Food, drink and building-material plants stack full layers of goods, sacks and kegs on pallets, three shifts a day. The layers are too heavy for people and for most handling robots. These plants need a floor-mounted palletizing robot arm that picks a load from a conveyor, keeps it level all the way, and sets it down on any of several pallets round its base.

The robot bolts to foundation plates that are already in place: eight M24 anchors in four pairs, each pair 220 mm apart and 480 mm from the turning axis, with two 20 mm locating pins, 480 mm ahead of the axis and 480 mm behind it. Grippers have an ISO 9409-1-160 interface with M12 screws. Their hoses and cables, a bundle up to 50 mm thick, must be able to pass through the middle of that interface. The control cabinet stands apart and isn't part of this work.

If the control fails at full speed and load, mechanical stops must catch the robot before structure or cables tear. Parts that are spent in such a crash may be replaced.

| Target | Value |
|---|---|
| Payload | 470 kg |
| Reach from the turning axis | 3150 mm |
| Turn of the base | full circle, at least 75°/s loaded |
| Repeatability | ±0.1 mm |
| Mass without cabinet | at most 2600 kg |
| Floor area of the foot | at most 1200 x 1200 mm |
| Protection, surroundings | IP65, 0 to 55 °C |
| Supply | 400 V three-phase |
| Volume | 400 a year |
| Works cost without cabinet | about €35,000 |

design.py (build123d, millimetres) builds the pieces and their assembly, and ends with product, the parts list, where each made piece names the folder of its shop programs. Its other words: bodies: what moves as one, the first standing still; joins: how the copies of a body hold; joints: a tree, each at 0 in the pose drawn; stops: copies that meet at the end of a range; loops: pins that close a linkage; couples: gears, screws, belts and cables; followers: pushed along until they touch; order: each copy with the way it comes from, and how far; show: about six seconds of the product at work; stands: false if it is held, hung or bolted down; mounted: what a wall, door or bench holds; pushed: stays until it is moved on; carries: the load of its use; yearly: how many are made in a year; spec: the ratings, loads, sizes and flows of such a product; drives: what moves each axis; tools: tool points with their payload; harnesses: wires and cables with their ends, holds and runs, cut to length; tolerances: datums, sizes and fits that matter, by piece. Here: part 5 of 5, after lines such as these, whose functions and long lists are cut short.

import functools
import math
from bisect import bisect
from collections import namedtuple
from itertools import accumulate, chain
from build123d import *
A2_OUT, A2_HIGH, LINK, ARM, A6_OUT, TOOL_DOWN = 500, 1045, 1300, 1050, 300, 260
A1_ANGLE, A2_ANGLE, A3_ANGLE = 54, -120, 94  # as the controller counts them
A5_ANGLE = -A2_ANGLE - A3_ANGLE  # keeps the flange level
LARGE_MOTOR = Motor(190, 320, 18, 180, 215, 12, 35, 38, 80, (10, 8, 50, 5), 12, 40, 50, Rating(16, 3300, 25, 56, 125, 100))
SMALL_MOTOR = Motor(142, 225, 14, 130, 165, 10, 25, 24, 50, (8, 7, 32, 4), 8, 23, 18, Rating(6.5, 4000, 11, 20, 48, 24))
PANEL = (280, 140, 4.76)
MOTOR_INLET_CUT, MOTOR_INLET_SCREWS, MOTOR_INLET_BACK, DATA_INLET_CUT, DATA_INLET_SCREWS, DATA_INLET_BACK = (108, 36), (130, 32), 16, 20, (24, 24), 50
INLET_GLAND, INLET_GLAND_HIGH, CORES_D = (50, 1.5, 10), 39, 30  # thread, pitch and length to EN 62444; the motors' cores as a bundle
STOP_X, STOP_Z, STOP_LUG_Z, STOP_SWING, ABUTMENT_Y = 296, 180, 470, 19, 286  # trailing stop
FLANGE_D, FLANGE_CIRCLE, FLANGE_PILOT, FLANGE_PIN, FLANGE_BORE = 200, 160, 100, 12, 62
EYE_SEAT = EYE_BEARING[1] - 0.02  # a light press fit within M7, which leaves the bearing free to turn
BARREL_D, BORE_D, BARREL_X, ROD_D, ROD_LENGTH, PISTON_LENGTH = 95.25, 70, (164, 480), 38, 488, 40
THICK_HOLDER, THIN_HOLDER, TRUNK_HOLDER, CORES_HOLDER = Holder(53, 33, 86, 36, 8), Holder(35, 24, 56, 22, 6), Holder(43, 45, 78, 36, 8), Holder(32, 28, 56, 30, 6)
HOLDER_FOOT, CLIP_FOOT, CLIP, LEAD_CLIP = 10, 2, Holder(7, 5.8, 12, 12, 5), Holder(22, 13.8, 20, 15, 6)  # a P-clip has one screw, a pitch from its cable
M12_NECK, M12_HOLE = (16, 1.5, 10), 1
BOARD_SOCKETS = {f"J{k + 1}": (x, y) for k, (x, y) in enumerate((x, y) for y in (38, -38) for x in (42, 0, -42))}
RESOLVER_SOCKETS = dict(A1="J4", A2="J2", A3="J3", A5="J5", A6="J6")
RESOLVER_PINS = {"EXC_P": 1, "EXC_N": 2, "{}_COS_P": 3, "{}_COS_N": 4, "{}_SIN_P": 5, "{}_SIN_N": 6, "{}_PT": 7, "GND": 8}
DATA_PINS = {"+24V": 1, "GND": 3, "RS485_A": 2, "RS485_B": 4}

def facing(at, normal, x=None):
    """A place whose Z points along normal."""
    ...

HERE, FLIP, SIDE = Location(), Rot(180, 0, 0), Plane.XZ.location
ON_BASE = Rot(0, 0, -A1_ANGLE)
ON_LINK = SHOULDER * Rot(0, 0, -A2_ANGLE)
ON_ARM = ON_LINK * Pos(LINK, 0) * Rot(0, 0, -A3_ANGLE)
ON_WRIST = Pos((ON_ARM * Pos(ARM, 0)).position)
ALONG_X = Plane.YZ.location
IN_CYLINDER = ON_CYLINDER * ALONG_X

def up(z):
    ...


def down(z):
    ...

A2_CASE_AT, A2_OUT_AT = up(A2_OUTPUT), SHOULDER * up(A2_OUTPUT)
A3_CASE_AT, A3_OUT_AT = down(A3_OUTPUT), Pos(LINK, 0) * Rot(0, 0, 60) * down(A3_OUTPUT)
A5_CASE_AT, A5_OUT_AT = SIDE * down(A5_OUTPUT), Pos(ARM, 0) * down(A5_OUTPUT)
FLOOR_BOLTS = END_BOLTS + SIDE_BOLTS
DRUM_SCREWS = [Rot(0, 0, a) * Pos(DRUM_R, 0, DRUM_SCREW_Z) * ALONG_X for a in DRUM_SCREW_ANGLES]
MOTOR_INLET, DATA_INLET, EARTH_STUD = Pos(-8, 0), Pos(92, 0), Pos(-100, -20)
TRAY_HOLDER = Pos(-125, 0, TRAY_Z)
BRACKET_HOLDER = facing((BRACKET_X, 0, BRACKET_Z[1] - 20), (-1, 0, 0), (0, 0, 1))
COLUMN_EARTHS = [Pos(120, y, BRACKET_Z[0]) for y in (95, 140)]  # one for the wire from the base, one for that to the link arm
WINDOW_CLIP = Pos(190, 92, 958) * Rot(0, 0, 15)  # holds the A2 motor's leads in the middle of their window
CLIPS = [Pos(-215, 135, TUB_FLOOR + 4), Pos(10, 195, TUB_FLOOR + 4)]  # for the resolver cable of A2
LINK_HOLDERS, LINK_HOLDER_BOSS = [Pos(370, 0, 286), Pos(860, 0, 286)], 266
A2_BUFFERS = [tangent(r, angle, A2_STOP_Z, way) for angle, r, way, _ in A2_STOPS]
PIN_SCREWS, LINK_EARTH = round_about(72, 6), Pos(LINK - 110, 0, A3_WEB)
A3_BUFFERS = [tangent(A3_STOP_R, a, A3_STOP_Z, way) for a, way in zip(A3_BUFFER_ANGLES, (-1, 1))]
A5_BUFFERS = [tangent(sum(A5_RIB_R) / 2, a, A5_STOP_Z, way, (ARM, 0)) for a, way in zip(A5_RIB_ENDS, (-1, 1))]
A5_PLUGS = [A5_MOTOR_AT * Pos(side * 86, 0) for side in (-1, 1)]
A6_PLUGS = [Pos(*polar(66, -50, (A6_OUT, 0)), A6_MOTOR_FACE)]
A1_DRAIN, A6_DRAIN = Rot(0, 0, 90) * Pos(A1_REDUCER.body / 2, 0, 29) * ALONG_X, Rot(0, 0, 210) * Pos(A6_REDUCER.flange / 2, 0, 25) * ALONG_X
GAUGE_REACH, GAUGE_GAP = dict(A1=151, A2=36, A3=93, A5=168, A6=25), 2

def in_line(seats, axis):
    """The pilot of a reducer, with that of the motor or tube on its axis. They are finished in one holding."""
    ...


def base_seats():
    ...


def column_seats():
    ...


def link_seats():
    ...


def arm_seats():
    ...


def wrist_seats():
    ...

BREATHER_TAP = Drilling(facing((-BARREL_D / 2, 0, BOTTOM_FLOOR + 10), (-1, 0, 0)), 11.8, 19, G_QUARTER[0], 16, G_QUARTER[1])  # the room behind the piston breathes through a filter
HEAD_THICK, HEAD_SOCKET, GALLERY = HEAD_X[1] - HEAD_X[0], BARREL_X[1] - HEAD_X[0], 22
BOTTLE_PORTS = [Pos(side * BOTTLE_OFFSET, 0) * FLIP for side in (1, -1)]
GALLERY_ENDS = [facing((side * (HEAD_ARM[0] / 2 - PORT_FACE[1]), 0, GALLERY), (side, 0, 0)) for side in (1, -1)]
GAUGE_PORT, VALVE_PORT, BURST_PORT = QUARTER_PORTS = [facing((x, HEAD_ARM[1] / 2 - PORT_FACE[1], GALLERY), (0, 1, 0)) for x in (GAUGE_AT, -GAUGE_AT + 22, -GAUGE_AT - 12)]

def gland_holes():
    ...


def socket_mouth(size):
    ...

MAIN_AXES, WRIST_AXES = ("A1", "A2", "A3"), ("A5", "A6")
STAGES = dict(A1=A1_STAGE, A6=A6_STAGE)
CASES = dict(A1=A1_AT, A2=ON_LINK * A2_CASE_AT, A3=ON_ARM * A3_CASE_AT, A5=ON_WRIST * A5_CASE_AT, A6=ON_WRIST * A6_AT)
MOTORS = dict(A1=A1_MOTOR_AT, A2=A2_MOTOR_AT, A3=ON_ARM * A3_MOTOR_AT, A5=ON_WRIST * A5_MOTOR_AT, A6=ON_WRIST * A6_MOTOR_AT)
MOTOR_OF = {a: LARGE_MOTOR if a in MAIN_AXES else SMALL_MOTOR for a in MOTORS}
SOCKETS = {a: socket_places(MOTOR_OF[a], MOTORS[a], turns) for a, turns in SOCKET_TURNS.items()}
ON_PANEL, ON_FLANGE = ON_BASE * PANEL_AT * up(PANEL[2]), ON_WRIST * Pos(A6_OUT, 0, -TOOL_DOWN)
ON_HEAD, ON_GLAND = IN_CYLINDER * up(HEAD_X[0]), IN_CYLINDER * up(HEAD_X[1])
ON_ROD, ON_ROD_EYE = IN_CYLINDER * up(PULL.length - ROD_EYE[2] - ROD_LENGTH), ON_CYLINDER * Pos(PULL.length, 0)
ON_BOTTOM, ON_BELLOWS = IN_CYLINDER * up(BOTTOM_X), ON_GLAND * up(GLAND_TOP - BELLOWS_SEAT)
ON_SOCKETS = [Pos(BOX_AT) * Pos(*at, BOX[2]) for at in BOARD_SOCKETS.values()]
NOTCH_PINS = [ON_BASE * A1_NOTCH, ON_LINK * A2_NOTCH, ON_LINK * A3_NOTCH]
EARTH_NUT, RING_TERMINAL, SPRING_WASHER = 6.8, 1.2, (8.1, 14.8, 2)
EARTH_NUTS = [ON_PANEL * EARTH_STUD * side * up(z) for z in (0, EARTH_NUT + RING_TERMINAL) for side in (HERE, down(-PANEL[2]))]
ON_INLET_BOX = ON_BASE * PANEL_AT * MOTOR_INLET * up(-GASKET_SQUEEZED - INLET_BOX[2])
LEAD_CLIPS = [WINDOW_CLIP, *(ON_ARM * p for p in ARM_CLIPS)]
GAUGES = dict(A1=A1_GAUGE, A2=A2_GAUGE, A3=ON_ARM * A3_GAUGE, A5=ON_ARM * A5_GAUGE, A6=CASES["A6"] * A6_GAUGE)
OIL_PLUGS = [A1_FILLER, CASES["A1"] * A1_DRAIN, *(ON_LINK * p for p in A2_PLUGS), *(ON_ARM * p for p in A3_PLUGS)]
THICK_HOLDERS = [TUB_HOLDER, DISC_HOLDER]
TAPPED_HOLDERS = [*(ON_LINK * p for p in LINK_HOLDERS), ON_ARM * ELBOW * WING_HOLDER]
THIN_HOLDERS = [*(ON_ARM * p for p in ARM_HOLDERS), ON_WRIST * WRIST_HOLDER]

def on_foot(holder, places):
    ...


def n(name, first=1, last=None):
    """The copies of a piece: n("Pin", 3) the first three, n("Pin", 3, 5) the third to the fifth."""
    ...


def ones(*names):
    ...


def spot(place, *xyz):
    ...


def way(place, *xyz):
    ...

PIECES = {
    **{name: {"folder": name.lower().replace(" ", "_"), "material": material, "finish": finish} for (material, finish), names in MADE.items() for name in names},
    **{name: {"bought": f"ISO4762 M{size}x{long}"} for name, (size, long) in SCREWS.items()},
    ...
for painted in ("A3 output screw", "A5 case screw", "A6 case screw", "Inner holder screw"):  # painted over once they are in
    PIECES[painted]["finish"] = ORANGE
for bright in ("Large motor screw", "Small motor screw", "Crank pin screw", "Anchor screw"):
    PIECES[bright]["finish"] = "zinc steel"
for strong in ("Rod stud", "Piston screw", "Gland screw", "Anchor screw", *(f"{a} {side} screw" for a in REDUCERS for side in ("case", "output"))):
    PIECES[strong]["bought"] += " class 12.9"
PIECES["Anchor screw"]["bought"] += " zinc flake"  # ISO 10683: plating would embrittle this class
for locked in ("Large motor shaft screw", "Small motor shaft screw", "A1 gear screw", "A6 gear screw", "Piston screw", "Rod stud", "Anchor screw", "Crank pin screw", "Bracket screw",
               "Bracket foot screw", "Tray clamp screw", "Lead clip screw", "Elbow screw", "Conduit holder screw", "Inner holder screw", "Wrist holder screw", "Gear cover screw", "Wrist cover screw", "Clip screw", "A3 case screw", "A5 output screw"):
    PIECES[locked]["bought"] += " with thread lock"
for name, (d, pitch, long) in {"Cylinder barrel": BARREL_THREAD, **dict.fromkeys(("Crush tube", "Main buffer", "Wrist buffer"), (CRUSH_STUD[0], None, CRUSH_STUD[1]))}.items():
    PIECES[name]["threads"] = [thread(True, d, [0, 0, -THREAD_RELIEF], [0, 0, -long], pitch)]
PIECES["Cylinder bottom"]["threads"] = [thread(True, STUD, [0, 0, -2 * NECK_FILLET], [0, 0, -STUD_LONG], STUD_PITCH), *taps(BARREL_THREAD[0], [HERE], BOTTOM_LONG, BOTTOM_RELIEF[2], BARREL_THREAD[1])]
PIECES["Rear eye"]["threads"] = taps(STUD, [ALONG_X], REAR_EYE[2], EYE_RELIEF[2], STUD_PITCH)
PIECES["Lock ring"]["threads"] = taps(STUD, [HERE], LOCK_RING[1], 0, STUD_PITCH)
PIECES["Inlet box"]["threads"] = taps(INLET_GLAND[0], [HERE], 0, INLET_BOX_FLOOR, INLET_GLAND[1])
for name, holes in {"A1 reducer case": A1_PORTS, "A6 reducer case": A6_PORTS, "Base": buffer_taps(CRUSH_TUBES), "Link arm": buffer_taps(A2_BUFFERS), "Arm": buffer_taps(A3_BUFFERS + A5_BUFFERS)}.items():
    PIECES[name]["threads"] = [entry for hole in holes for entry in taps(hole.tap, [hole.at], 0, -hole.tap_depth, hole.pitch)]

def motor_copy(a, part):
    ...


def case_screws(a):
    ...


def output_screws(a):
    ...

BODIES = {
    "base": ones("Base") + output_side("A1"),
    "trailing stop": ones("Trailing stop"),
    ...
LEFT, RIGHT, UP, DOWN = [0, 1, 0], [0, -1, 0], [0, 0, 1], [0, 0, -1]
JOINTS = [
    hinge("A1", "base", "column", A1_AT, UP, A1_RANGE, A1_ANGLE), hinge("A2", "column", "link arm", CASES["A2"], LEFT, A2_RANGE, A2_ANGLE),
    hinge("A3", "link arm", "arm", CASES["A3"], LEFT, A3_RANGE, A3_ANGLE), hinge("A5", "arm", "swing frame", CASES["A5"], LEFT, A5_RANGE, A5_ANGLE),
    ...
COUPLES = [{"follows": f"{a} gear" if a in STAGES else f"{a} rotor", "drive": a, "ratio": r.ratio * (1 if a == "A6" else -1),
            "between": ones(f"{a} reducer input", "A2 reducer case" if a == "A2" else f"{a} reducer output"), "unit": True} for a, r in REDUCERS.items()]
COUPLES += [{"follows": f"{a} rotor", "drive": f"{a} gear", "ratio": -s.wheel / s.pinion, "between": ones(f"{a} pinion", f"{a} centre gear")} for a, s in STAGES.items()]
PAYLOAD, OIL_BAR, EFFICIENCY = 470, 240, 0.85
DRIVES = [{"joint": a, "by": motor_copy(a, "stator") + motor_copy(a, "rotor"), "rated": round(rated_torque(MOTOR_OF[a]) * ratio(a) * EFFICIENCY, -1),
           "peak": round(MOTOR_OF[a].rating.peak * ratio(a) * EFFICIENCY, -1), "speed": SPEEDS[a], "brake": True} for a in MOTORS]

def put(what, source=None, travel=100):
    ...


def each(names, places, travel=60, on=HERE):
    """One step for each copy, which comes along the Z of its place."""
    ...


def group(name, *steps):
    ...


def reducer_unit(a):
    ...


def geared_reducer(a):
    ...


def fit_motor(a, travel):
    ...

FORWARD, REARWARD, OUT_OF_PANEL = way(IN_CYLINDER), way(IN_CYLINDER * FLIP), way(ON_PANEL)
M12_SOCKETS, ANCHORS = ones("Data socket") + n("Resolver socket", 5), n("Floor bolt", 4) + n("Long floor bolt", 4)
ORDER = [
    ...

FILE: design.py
    # A2
    group("link arm", put("Link arm-1"), *each(n("Notch pin", 2, 3), NOTCH_PINS[1:]), put(reducer_unit("A2"), LEFT, 250), put(case_screws("A2"), LEFT, 130), put("A2 face O-ring-1", LEFT, 20),
          *[{"put": [name], "path": [[0, -16, 0], way(ON_LINK, LINK - 20 - p.position.X, 0, 0), [0, -250, 0]]} for name, p in zip(n("Tapped conduit holder", 2), LINK_HOLDERS)],
          put(n("Inner holder screw", 4), LEFT, 200), put("Earth washer-1", RIGHT, 280), put("Earth screw-1", RIGHT, 280), *each(n("Main buffer", 2), A2_BUFFERS, 60, ON_LINK)),
    put("@link arm", RIGHT, 300), put(output_screws("A2"), LEFT, 400), *fit_motor("A2", 520),
    put(n("Conduit holder", 2), UP, 400), put(n("Conduit holder screw", 4), UP, 400),
    # A3
    group("arm", put("Arm-1"), put(reducer_unit("A3"), RIGHT, 250), put(case_screws("A3"), RIGHT), *each(n("Main buffer", 3, 4) + n("Wrist buffer", 2), A3_BUFFERS + A5_BUFFERS, 60, ON_ARM)),
    put("@arm", LEFT, 200), put(output_screws("A3"), RIGHT, 280), *fit_motor("A3", 250),
    # wrist
    geared_reducer("A6"),
    group("wrist", put("Swing frame-1"), put("A6 centre tube-1", UP, 200), put("@A6 reducer", DOWN, 160), put(case_screws("A6"), DOWN), put("Tool flange-1", DOWN, 50), put(output_screws("A6"), DOWN, 60),
          put(reducer_unit("A5"), RIGHT, 200), put(case_screws("A5"), LEFT, 160), put("Gear cover gasket-1", RIGHT, 30), put("Gear cover-1", RIGHT, 30), put(n("Gear cover screw", 4), RIGHT, 30)),
    put("@wrist", LEFT, 250), put("Clamp ring-1", RIGHT, 120), put(output_screws("A5"), RIGHT, 180), put("Wrist cover-1", RIGHT, 60), put(n("Wrist cover screw", 4), RIGHT, 60),
    *each(n("Wrist oil plug", 3), A5_PLUGS + A6_PLUGS, 80, ON_WRIST), *fit_motor("A5", 200), *fit_motor("A6", 200),
    # Counterbalance, pinned in place without pressure. Head and barrel are welded (an 8 mm fillet) and honed in line; the bottom is screwed home with thread lock.
    group("piston", put("Piston-1"), put("Piston seal-1", FORWARD, 40), {"put": ones("Piston guide strip"), "in_place": "wound"}, put("Piston O-ring-1", FORWARD, 30)),
    group("gland", put("Gland-1"), {"put": ones("Rod guide strip"), "in_place": "wound"}, put("Gland O-ring-1", REARWARD, 30), put("Rod seal-1", REARWARD, 40), put("Rod wiper-1", FORWARD, 30)),
    *[group(name.lower(), put(f"{name}-1"), put([f"Eye bearing outer ring-{k}", f"Eye bearing inner ring-{k}"], RIGHT, 60),
            put(f"Bearing spacer-{2 * k - 1}", LEFT, 40), put(f"Bearing spacer-{2 * k}", RIGHT, 40)) for k, name in ((1, "Rear eye"), (2, "Rod eye"))],

    # The eye is tightened on the bare rod. All else goes on from the piston's end, so that no seal passes the flats.
    group("rod", put("Piston rod-1"), put("Rod stud-1", FORWARD, 60), put("@rod eye", FORWARD, 50),
          *[put(part, REARWARD, ROD_LENGTH) for part in (*ones("Rod ear clamp", "Bellows", "Gland ear clamp"), "@gland")], put("@piston", REARWARD, 40), put("Piston screw-1", REARWARD, 80)),
    group("counterbalance", put("Cylinder barrel-1"), put("Cylinder head-1", FORWARD, 30), put("Cylinder bottom-1", REARWARD, 40), put("Lock ring-1", REARWARD, 50), put("@rear eye", REARWARD, 40),
          put("Breather-1", way(ON_BOTTOM * BREATHER_TAP.at), 30), put("@rod", FORWARD, 380),
          *[{"put": [name], "path": [way(ON_GLAND, 0, 0, 45), way(ON_GLAND, *tuple(2 * hole.at.position)[:2], 0)]} for name, hole in zip(n("Gland screw", 6), gland_holes())], *each(n("Port seal", 3), QUARTER_PORTS, 20, ON_HEAD),
          *each(n("Gallery plug", 2) + ones("Burst disc", "Filling valve", "Pressure gauge"), [*GALLERY_ENDS, BURST_PORT, VALVE_PORT, GAUGE_PORT], 40, ON_HEAD)),
    {"put": ["@counterbalance"], "turn": {"at": spot(ON_ROD_EYE), "axis": LEFT, "angle": 10}, "path": [way(IN_CYLINDER, 10, 0, -170), [0, -300, 0]]},
    put(ones("Anchor pin", "Crank pin"), RIGHT, 200), put(ones("Anchor screw") + n("Crank pin screw", 6), RIGHT, 200), put("Tail plug-1", LEFT, 40),
    *[{"put": n(name, 2), "path": [way(IN_CYLINDER, 0, 0, -20), [0, -200, 0]]} for name in ("Accumulator seal", "Accumulator")],
    # plugs and cartridges
    *each(n("Oil plug", 6) + ones("A6 drain plug"), [*OIL_PLUGS, CASES["A6"] * A6_DRAIN], 40),
    *[group(f"{a} gauge", put(f"{a} gauge cartridge-1"), put(nut, way(GAUGES[a] * FLIP), GAUGE_REACH[a] + 10)) for a, nut in zip(MAIN_AXES, n("Gauge nut", 3))],
    *[put(f"@{a} gauge" if a in MAIN_AXES else f"{a} gauge cartridge-1", way(place), GAUGE_REACH[a] + 10) for a, place in GAUGES.items()],
    # electrics
    group("board", put("Resolver board-1"), put(M12_SOCKETS, UP, 20)),
    put("Resolver box-1", UP, 400), put(n("Sealing ring", 4), UP, 400), put(n("Box screw", 4) + n("Standoff", 4), UP, 400), put("@board", UP, 400), put(n("Board screw", 4), UP, 400),
    put("Lid gasket-1", UP, 400), put("Resolver box lid-1", UP, 400), put(n("Lid screw", 4) + n("Socket nut", 6), UP, 400), put(n("Cable clip", 2), UP, 500), put(n("Clip screw", 2), UP, 500),
    group("bracket", put("Cable bracket-1"), put("Harness clamp-1", [-1, 0, 0], 30), put(n("Bracket screw", 2), [1, 0, 0], 80)), put("@bracket", UP, 600), put(n("Bracket foot screw", 3), UP, 600),
    put(n("Earth washer", 2, 3), UP, 600), put(n("Earth screw", 2, 3), UP, 600), *each(n("Lead clip", 3) + n("Lead clip screw", 3), LEAD_CLIPS * 2), put("Conduit grommet-1", RIGHT, 62),
    group("elbow bracket", put("Elbow bracket-1"), put("Tapped conduit holder-3", way(TAPPED_HOLDERS[2])), put(n("Bracket screw", 3, 4), way(TAPPED_HOLDERS[2] * FLIP))),
    put("@elbow bracket", RIGHT), put(n("Elbow screw", 2), RIGHT),
    *each(n("Wrist conduit holder", 3) + n("Wrist holder screw", 6), THIN_HOLDERS + on_foot(THIN_HOLDER, THIN_HOLDERS)),
    # The cables are pulled in here; then panel, tray and drum close the base.
    group("panel", put("Connector panel-1"), put(ones("Motor inlet", "Data inlet", "Earth stud"), OUT_OF_PANEL, 50), *each(n("Earth nut", 4), EARTH_NUTS, 40),
          put(n("Motor inlet screw", 4) + n("Data inlet screw", 4), OUT_OF_PANEL, 50),
          *[put(part, way(ON_PANEL * FLIP), 50) for part in ones("Inlet box gasket", "Inlet box", "Inlet gland")], put(n("Inlet box screw", 4), OUT_OF_PANEL, 50)),
    put("@panel", OUT_OF_PANEL, 120), put(n("Panel screw", 4), OUT_OF_PANEL),
    group("tray", put("Cable tray-1"), put("Tray clamp-1", UP, 30), put(n("Tray clamp screw", 2), DOWN, 30)), put("@tray", DOWN, 70), put(n("Tray screw", 8), DOWN, 40),
    put("Front drum-1", way(ON_BASE, 1, 0, 0), 600), put("Rear drum-1", OUT_OF_PANEL, 600), *each(n("Drum washer", 7) + n("Drum screw", 7), DRUM_SCREWS * 2, 40, ON_BASE),
    *[{"put": [name], "path": [[0, 0, p.position.Z + 26], way(ON_BASE * p, 150, 0, 0)]} for name, p in zip(n("Floor washer", 8) + ANCHORS, FLOOR_BOLTS * 2)]]


# ---------------------------------------------------------------- wiring
# The cabinet is left out: its fuses, amplifiers, brake outputs and stop circuit end at the two inlets of the base.
#   400 V three-phase from five amplifiers, motor inlet: A1, A2, A3 25 A on 10 mm2; A5, A6 11 A on 2.5 mm2.
#   24 V from five brake outputs, motor inlet: 1.5 A each, on a pair in each motor's cable. The brakes close when the stop circuit cuts it.
#   24 V 0.4 A and RS-485, data inlet: to the resolver board, which makes 8 V and 3.3 V.
#   Each motor's resolver and Pt1000: four twisted pairs under one screen, to a screw-locked M12 socket of that board.
#   Across A1 the motor cables are stripped to their cores, which lie loose and greased in one slack copper braid. It joins their screens to the inlet's gland.
#   Screens: all round in each plug's shell; at the board through the sockets' nuts to the bare lid, and through the box's screws to the column.
#   Protective earth: a core to each motor, 10 mm2 from the stud across A1 to the column, and 6 mm2 on to the link arm, which carries no motor.
def end(on, by, place, **more):
    return {"on": on, "by": by, "at": spot(place), "out": way(place), **more}


def hold(by, holder, place):
    return {"by": by, "at": spot(place, 0, 0, holder.high), "along": way(place, 1, 0, 0)}


def along(place, *points):
    return [spot(place, *p) for p in points]


def power_end(a):
    size = MOTOR_OF[a].power_plug
    return end(*motor_copy(a, "power socket"), f"M{size} 6", SOCKETS[a][0] * socket_mouth(size), keyed="labelled, and cut to length")


def board_end(ref, pins, **more):
    k = list(BOARD_SOCKETS).index(ref)
    return end(M12_SOCKETS[k], f"M12 {pins}", ON_SOCKETS[k] * up(M12_NECK[2]), **more)


def resolver_ends(a):
    return {f"{a} resolver": end(*motor_copy(a, "signal socket"), "M23 12", SOCKETS[a][1] * socket_mouth(23), keyed="labelled, and cut to length"),
            f"{a} board": board_end(RESOLVER_SOCKETS[a], 8, keyed="labelled, and cut to length")}


CORE_MM2 = {LARGE_MOTOR: 10, SMALL_MOTOR: 2.5}


def motor_cable(a):
    first, large = 6 * list(MOTORS).index(a), a in MAIN_AXES
    amps = MOTOR_OF[a].rating.amps
    cores = [(f"{a}_U", "brown", amps), (f"{a}_V", "black", amps), ("PE", "green-yellow", 0), (f"{a}_BRAKE", "white 1 mm2", 1.5), (f"{a}_BRAKE_0V", "blue 1 mm2", 1.5), (f"{a}_W", "grey", amps)]
    return {"kind": f"6x{CORE_MM2[MOTOR_OF[a]]} screened torsion robot cable 600 V", "d": 17 if large else 11, "from": "jackets", "to": f"{a} motor",
            "cores": [[net, str(first + pin), str(pin), colour, load] for pin, (net, colour, load) in enumerate(cores, 1)]}


def loose_cores(a):
    """A motor's cores, from the inlet to where their jacket begins."""
    size = f"{CORE_MM2[MOTOR_OF[a]]} mm2"
    return [[net, f"motor inlet.{pin}", f"jackets.{pin}", f"{colour if 'mm2' in colour else f'{size} {colour}'} flex 600 V", load] for net, pin, _, colour, load in motor_cable(a)["cores"]]


def resolver_cable(a):
    colours, pins = "white brown green yellow grey pink blue red".split(), (10, 7, 11, 12, 1, 2, 8, 9)
    return {"kind": "8x0.25 screened twisted-pair robot cable", "d": 6.8, "from": f"{a} board", "to": f"{a} resolver",
            "cores": [[net.format(a), str(pin), str(far), colour, 0.05] for (net, pin), far, colour in zip(RESOLVER_PINS.items(), pins, colours)]}


DATA_CABLE = {"kind": "4x0.34 screened twisted-pair robot cable", "d": 6, "from": "data inlet", "to": "data board",
              "cores": [[net, str(pin), str(pin), colour, 0.4] for (net, pin), colour in zip(DATA_PINS.items(), ("brown", "white", "green", "yellow"))]}
HOLDS = {"gland": {"by": "Inlet gland-1", "at": spot(ON_INLET_BOX, 0, 0, (INLET_GLAND[2] - INLET_GLAND_HIGH) / 2), "along": way(ON_INLET_BOX)},
         "base": hold("Tray clamp-1", CORES_HOLDER, ON_BASE * TRAY_HOLDER), "column": hold("Harness clamp-1", TRUNK_HOLDER, BRACKET_HOLDER),
         **{name: hold(copy, LEAD_CLIP, place) for name, copy, place in zip(("window", "back", "side"), n("Lead clip", 3), LEAD_CLIPS)},
         **{name: hold(copy, CLIP, place) for name, copy, place in zip(("rear", "front"), n("Cable clip", 2), CLIPS)},
         **{name: hold(copy, THICK_HOLDER, place) for name, copy, place in zip(("tub", "disc", "foot", "head", "elbow"), n("Conduit holder", 2) + n("Tapped conduit holder", 3), THICK_HOLDERS + TAPPED_HOLDERS)},
         **{name: hold(copy, THIN_HOLDER, place) for name, copy, place in zip(("arm", "tip", "wrist"), n("Wrist conduit holder", 3), THIN_HOLDERS)}}
PULLED_IN = "Wrist holder screw-6"
HARNESSES = [
    {"name": "Cable set", "after": PULLED_IN, "holds": HOLDS | {"join": {"at": [-375, 0, 815], "along": [-0.05, 0, -1]},
                                                               "pair": {"at": spot(WINDOW_CLIP, -32, 0, LEAD_CLIP.high), "along": way(WINDOW_CLIP, 1, 0, 0)}},
     "ends": {"motor inlet": end("Connector panel-1", "heavy-duty 30", ON_PANEL * MOTOR_INLET * down(-MOTOR_INLET_BACK), drawn="Motor inlet-1", amps=40, mm2=10, fitted_in_place=True),
              "data inlet": end("Connector panel-1", "M23 9", ON_PANEL * DATA_INLET * down(-DATA_INLET_BACK), drawn="Data inlet-1", fitted_in_place=True),
              "earth": end("Earth stud-1", "ring M8", ON_PANEL * EARTH_STUD * up(-PANEL[2] - EARTH_NUT) * Rot(0, 0, 90) * ALONG_X, row=way(ON_PANEL * FLIP)),
              "jackets": {"by": "strip", "at": spot(BRACKET_HOLDER, -40, 0, TRUNK_HOLDER.high), "along": UP, "body": "column"},
              **{name: end(screw, "ring M8", p * facing((0, 0, 0), (1, 0, 0)), row=UP) for name, screw, p in zip(("column earth", "link bond"), n("Earth screw", 2, 3), COLUMN_EARTHS)},
              "link earth": end("Earth screw-1", "ring M8", ON_LINK * LINK_EARTH * facing((0, 0, 0), (-1, 0, 0)), row=RIGHT),
              "data board": board_end("J1", 4), **{f"{a} motor": power_end(a) for a in MOTORS},
              **resolver_ends("A2"), **resolver_ends("A3"), **resolver_ends("A5"), **resolver_ends("A6")},
     "runs": [["motor inlet", 66, "gland"], {"via": ["gland", 335, "base"], "cover": "braid"}, ["data inlet", 380, "base"], ["earth", 430, *along(ON_BASE, (-380, 95, 215)), "base"],
              # 0.69 m of loose cores stand on the axis and take up the turn of A1, 270 degrees a metre, touching nothing
              {"via": ["base", 880, [0, 0, 160], [0, 0, 360], [5, 0, 620], "jackets"], "cover": "braid"}, ["jackets", 40, "column"],
              ["column", 665, [70, 75, 975], [125, 160, 880], [40, 145, 775], "A1 motor"], ["column", 235, "pair", 32, "window", 305, "A2 motor"], ["window", 290, "A2 resolver"],
              ["A2 board", 295, [-340, 148, 750], "rear", 245, "front", 470, [85, 185, 690], [100, 80, 900], "pair"],
              ["column", 500, [70, 10, 925], [175, 75, 720], "column earth"], ["column", 595, [70, 20, 935], [175, 125, 720], "link bond"],
              ["head", 345, *along(ON_LINK, (1100, -25, 305)), "link earth"],
              {"via": ["column", 590, [-180, -20, 1010], "join", 225, "tub"], "cover": "braid"},
              *[[f"{a} board", long, [x, 35, 895], "join"] for a, long, x in (("A3", 345, -430), ("A5", 320, -395), ("A6", 330, -415), ("data", 350, -345))],
              {"via": ["tub", 635, [-360, -310, 652], [-230, -428, 618], "disc", 1180, [280, -415, 640], [455, -395, 745], [525, -380, 895], *along(ON_LINK, (10, -35, 375)), "foot", 494,
                       "head", 1015, *along(ON_LINK, (1170, 20, 370), (1400, 45, 475), (1575, -60, 400)), "elbow"], "cover": "conduit 40"},
              ["elbow", 260, "back", 276, "side", 138, "A3 motor"], ["side", 275, *along(ON_ARM, (115, 40, -58)), "A3 resolver"],
              {"via": ["elbow", 337, "arm", 401, "tip", 660, *along(ON_WRIST, (70, -235, -45)), "wrist"], "cover": "conduit 26"},
              ["wrist", 165, "A6 motor"], ["wrist", 155, "A6 resolver"], *[["wrist", 325, *along(ON_WRIST, (185, 110, -10)), f"A5 {plug}"] for plug in ("motor", "resolver")]],
     "wires": [["PE", "earth.1", "column earth.1", "10 mm2 green-yellow flex 600 V"], ["PE", "link bond.1", "link earth.1", "6 mm2 green-yellow flex 600 V"], *chain(*map(loose_cores, MOTORS))],
     "cables": [*map(motor_cable, MOTORS), DATA_CABLE, *map(resolver_cable, ("A2", "A3", "A5", "A6"))]},
    {"name": "A1 resolver", "after": PULLED_IN, "ends": resolver_ends("A1"), "runs": [["A1 board", 255, "A1 resolver"]], "cables": [resolver_cable("A1")]}]


# ---------------------------------------------------------------- tolerances
def held_close(seats, axis=None):
    """A casting's pilots, true to the first of them and to the face round it. Those of a motor and its reducer on one axis come first, and are held closer."""
    pilots = in_line(seats, axis) if axis else []
    close = len(pilots)
    pilots += [seat for seat in seats if getattr(seat, "pilot", False) and seat not in pilots]
    walls = [spot(seat.at, seat.d / 2, 0, seat.high - 4) for seat in pilots]
    return {"general": "ISO 2768-mK", "datums": [spot(pilots[0].at, pilots[0].d / 2 + 6, 0, pilots[0].high), walls[0]],
            "features": [{"at": at, "size": "H6" if k < close else "H8", "position": 0.04 if k < close else 0.15} for k, at in enumerate(walls)]}


EYE_FIT = {"general": "ISO 2768-mK", "features": [{"at": [0, EYE_SEAT / 2, 0], "size": "JS6"}]}
TOLERANCES = {"Base": held_close(base_seats()), "Rotating column": held_close(column_seats(), A2_OUT_AT), "Link arm": held_close(link_seats()), "Arm": held_close(arm_seats(), A3_CASE_AT),
              "Swing frame": held_close(wrist_seats(), A5_CASE_AT), "Rear eye": EYE_FIT, "Rod eye": EYE_FIT}


# ---------------------------------------------------------------- one palletizing cycle
def go(a1, a2, a3, a6, seconds):
    """A move to these axis angles, with the flange kept level."""
    return {"move": {"A1": a1 - A1_ANGLE, "A2": a2 - A2_ANGLE, "A3": a3 - A3_ANGLE, "A5": -a2 - a3 - A5_ANGLE, "A6": a6}, "seconds": seconds}


product = {
    "name": "Five-axis palletizing industrial robot arm, 470 kg", "yearly": 400,
    "pieces": PIECES, "bodies": BODIES, "joints": JOINTS, "couples": COUPLES, "drives": DRIVES, "order": ORDER, "harnesses": HARNESSES, "tolerances": TOLERANCES,
    "joins": [["A1 centre tube-1", "Rotating column-1", "press"], ["A6 centre tube-1", "Swing frame-1", "press"], ["Tail plug-1", "Rotating column-1", "press"],
              *[[f"{a} tube seal-1", f"{a} reducer output-1", "press"] for a in STAGES],
              ["Eye bearing outer ring-1", "Rear eye-1", "press"], ["Eye bearing outer ring-2", "Rod eye-1", "press"],
              *[[f"Bearing spacer-{k}", f"Eye bearing inner ring-{(k + 1) // 2}", "press"] for k in range(1, 5)],
              ["Stop pivot-1", "Base-1", "press"], *[[f"A1 buffer-{k}", f"Crush tube-{k}", "press"] for k in (1, 2)],
              *[[pin, casting, "press"] for pin, casting in zip(n("Notch pin", 3), ones("Base", "Link arm", "Link arm"))],
              *[[socket, "Resolver board-1", "solder"] for socket in M12_SOCKETS],
              ["Bellows-1", "Gland-1", "press"], ["Bellows-1", "Piston rod-1", "press"], *[[clamp, "Bellows-1", "crimp"] for clamp in ones("Gland ear clamp", "Rod ear clamp")],
              ["Piston seal-1", "Piston-1", "press"],  # stretched into its groove
              ["Cylinder head-1", "Cylinder barrel-1", "weld"]],
    # The accumulators hold the oil at 200 bar with the rod in, and at 240 with it out: a pull of 54 to 65 kN, which takes up to 11.6 kN m off A2 and leaves it 9.3 at most.
    "loops": [{"between": ["piston rod", "link arm"], "at": spot(ON_ROD_EYE), "axis": LEFT}],
    "followers": [{"joint": "trailing stop", "between": ones("Trailing stop", "Rotating column"), "pushed": True}],
    "stops": [{"joint": "trailing stop", "at": side * STOP_SWING, "between": ["Trailing stop-1", buffer]} for side, buffer in zip((1, -1), n("A1 buffer", 2))],
    "tools": [{"on": "Tool flange-1", "at": spot(ON_FLANGE), "payload_kg": PAYLOAD}], "carries": [{"on": ones("Tool flange"), "newtons": round(9.81 * PAYLOAD)}],
    # over the conveyor, down to pick, up, round to the pallet, down to set the load, and home
    "show": [go(0, -65, 95, 0, 1.3), go(0, -42, 102, 0, 0.7), go(0, -80, 90, 0, 0.9), go(130, -50, 55, 220, 1.8), go(130, -20, 62, 220, 1.2), go(A1_ANGLE, A2_ANGLE, A3_ANGLE, 0, 2.1)],
    "stands": False, "mounted": ones("Base") + ANCHORS,
    "spec": {"grams": 2150000, "volts": 400, "ip": 65, "celsius": [0, 55], "ambient": 55, "mates": [["Tool flange-1", f"PCD {FLANGE_CIRCLE}"]],
             "loads": [{"in": "Cylinder barrel-1", "bar": OIL_BAR}],
             "flows": [{"of": "oil", "bar": OIL_BAR, "in": spot(ON_HEAD, (BORE_D + ROD_D) / 4, 0, GALLERY), "out": spot(ON_HEAD * port, 0, 0, 20), "bore": 6} for port in BOTTLE_PORTS]}}
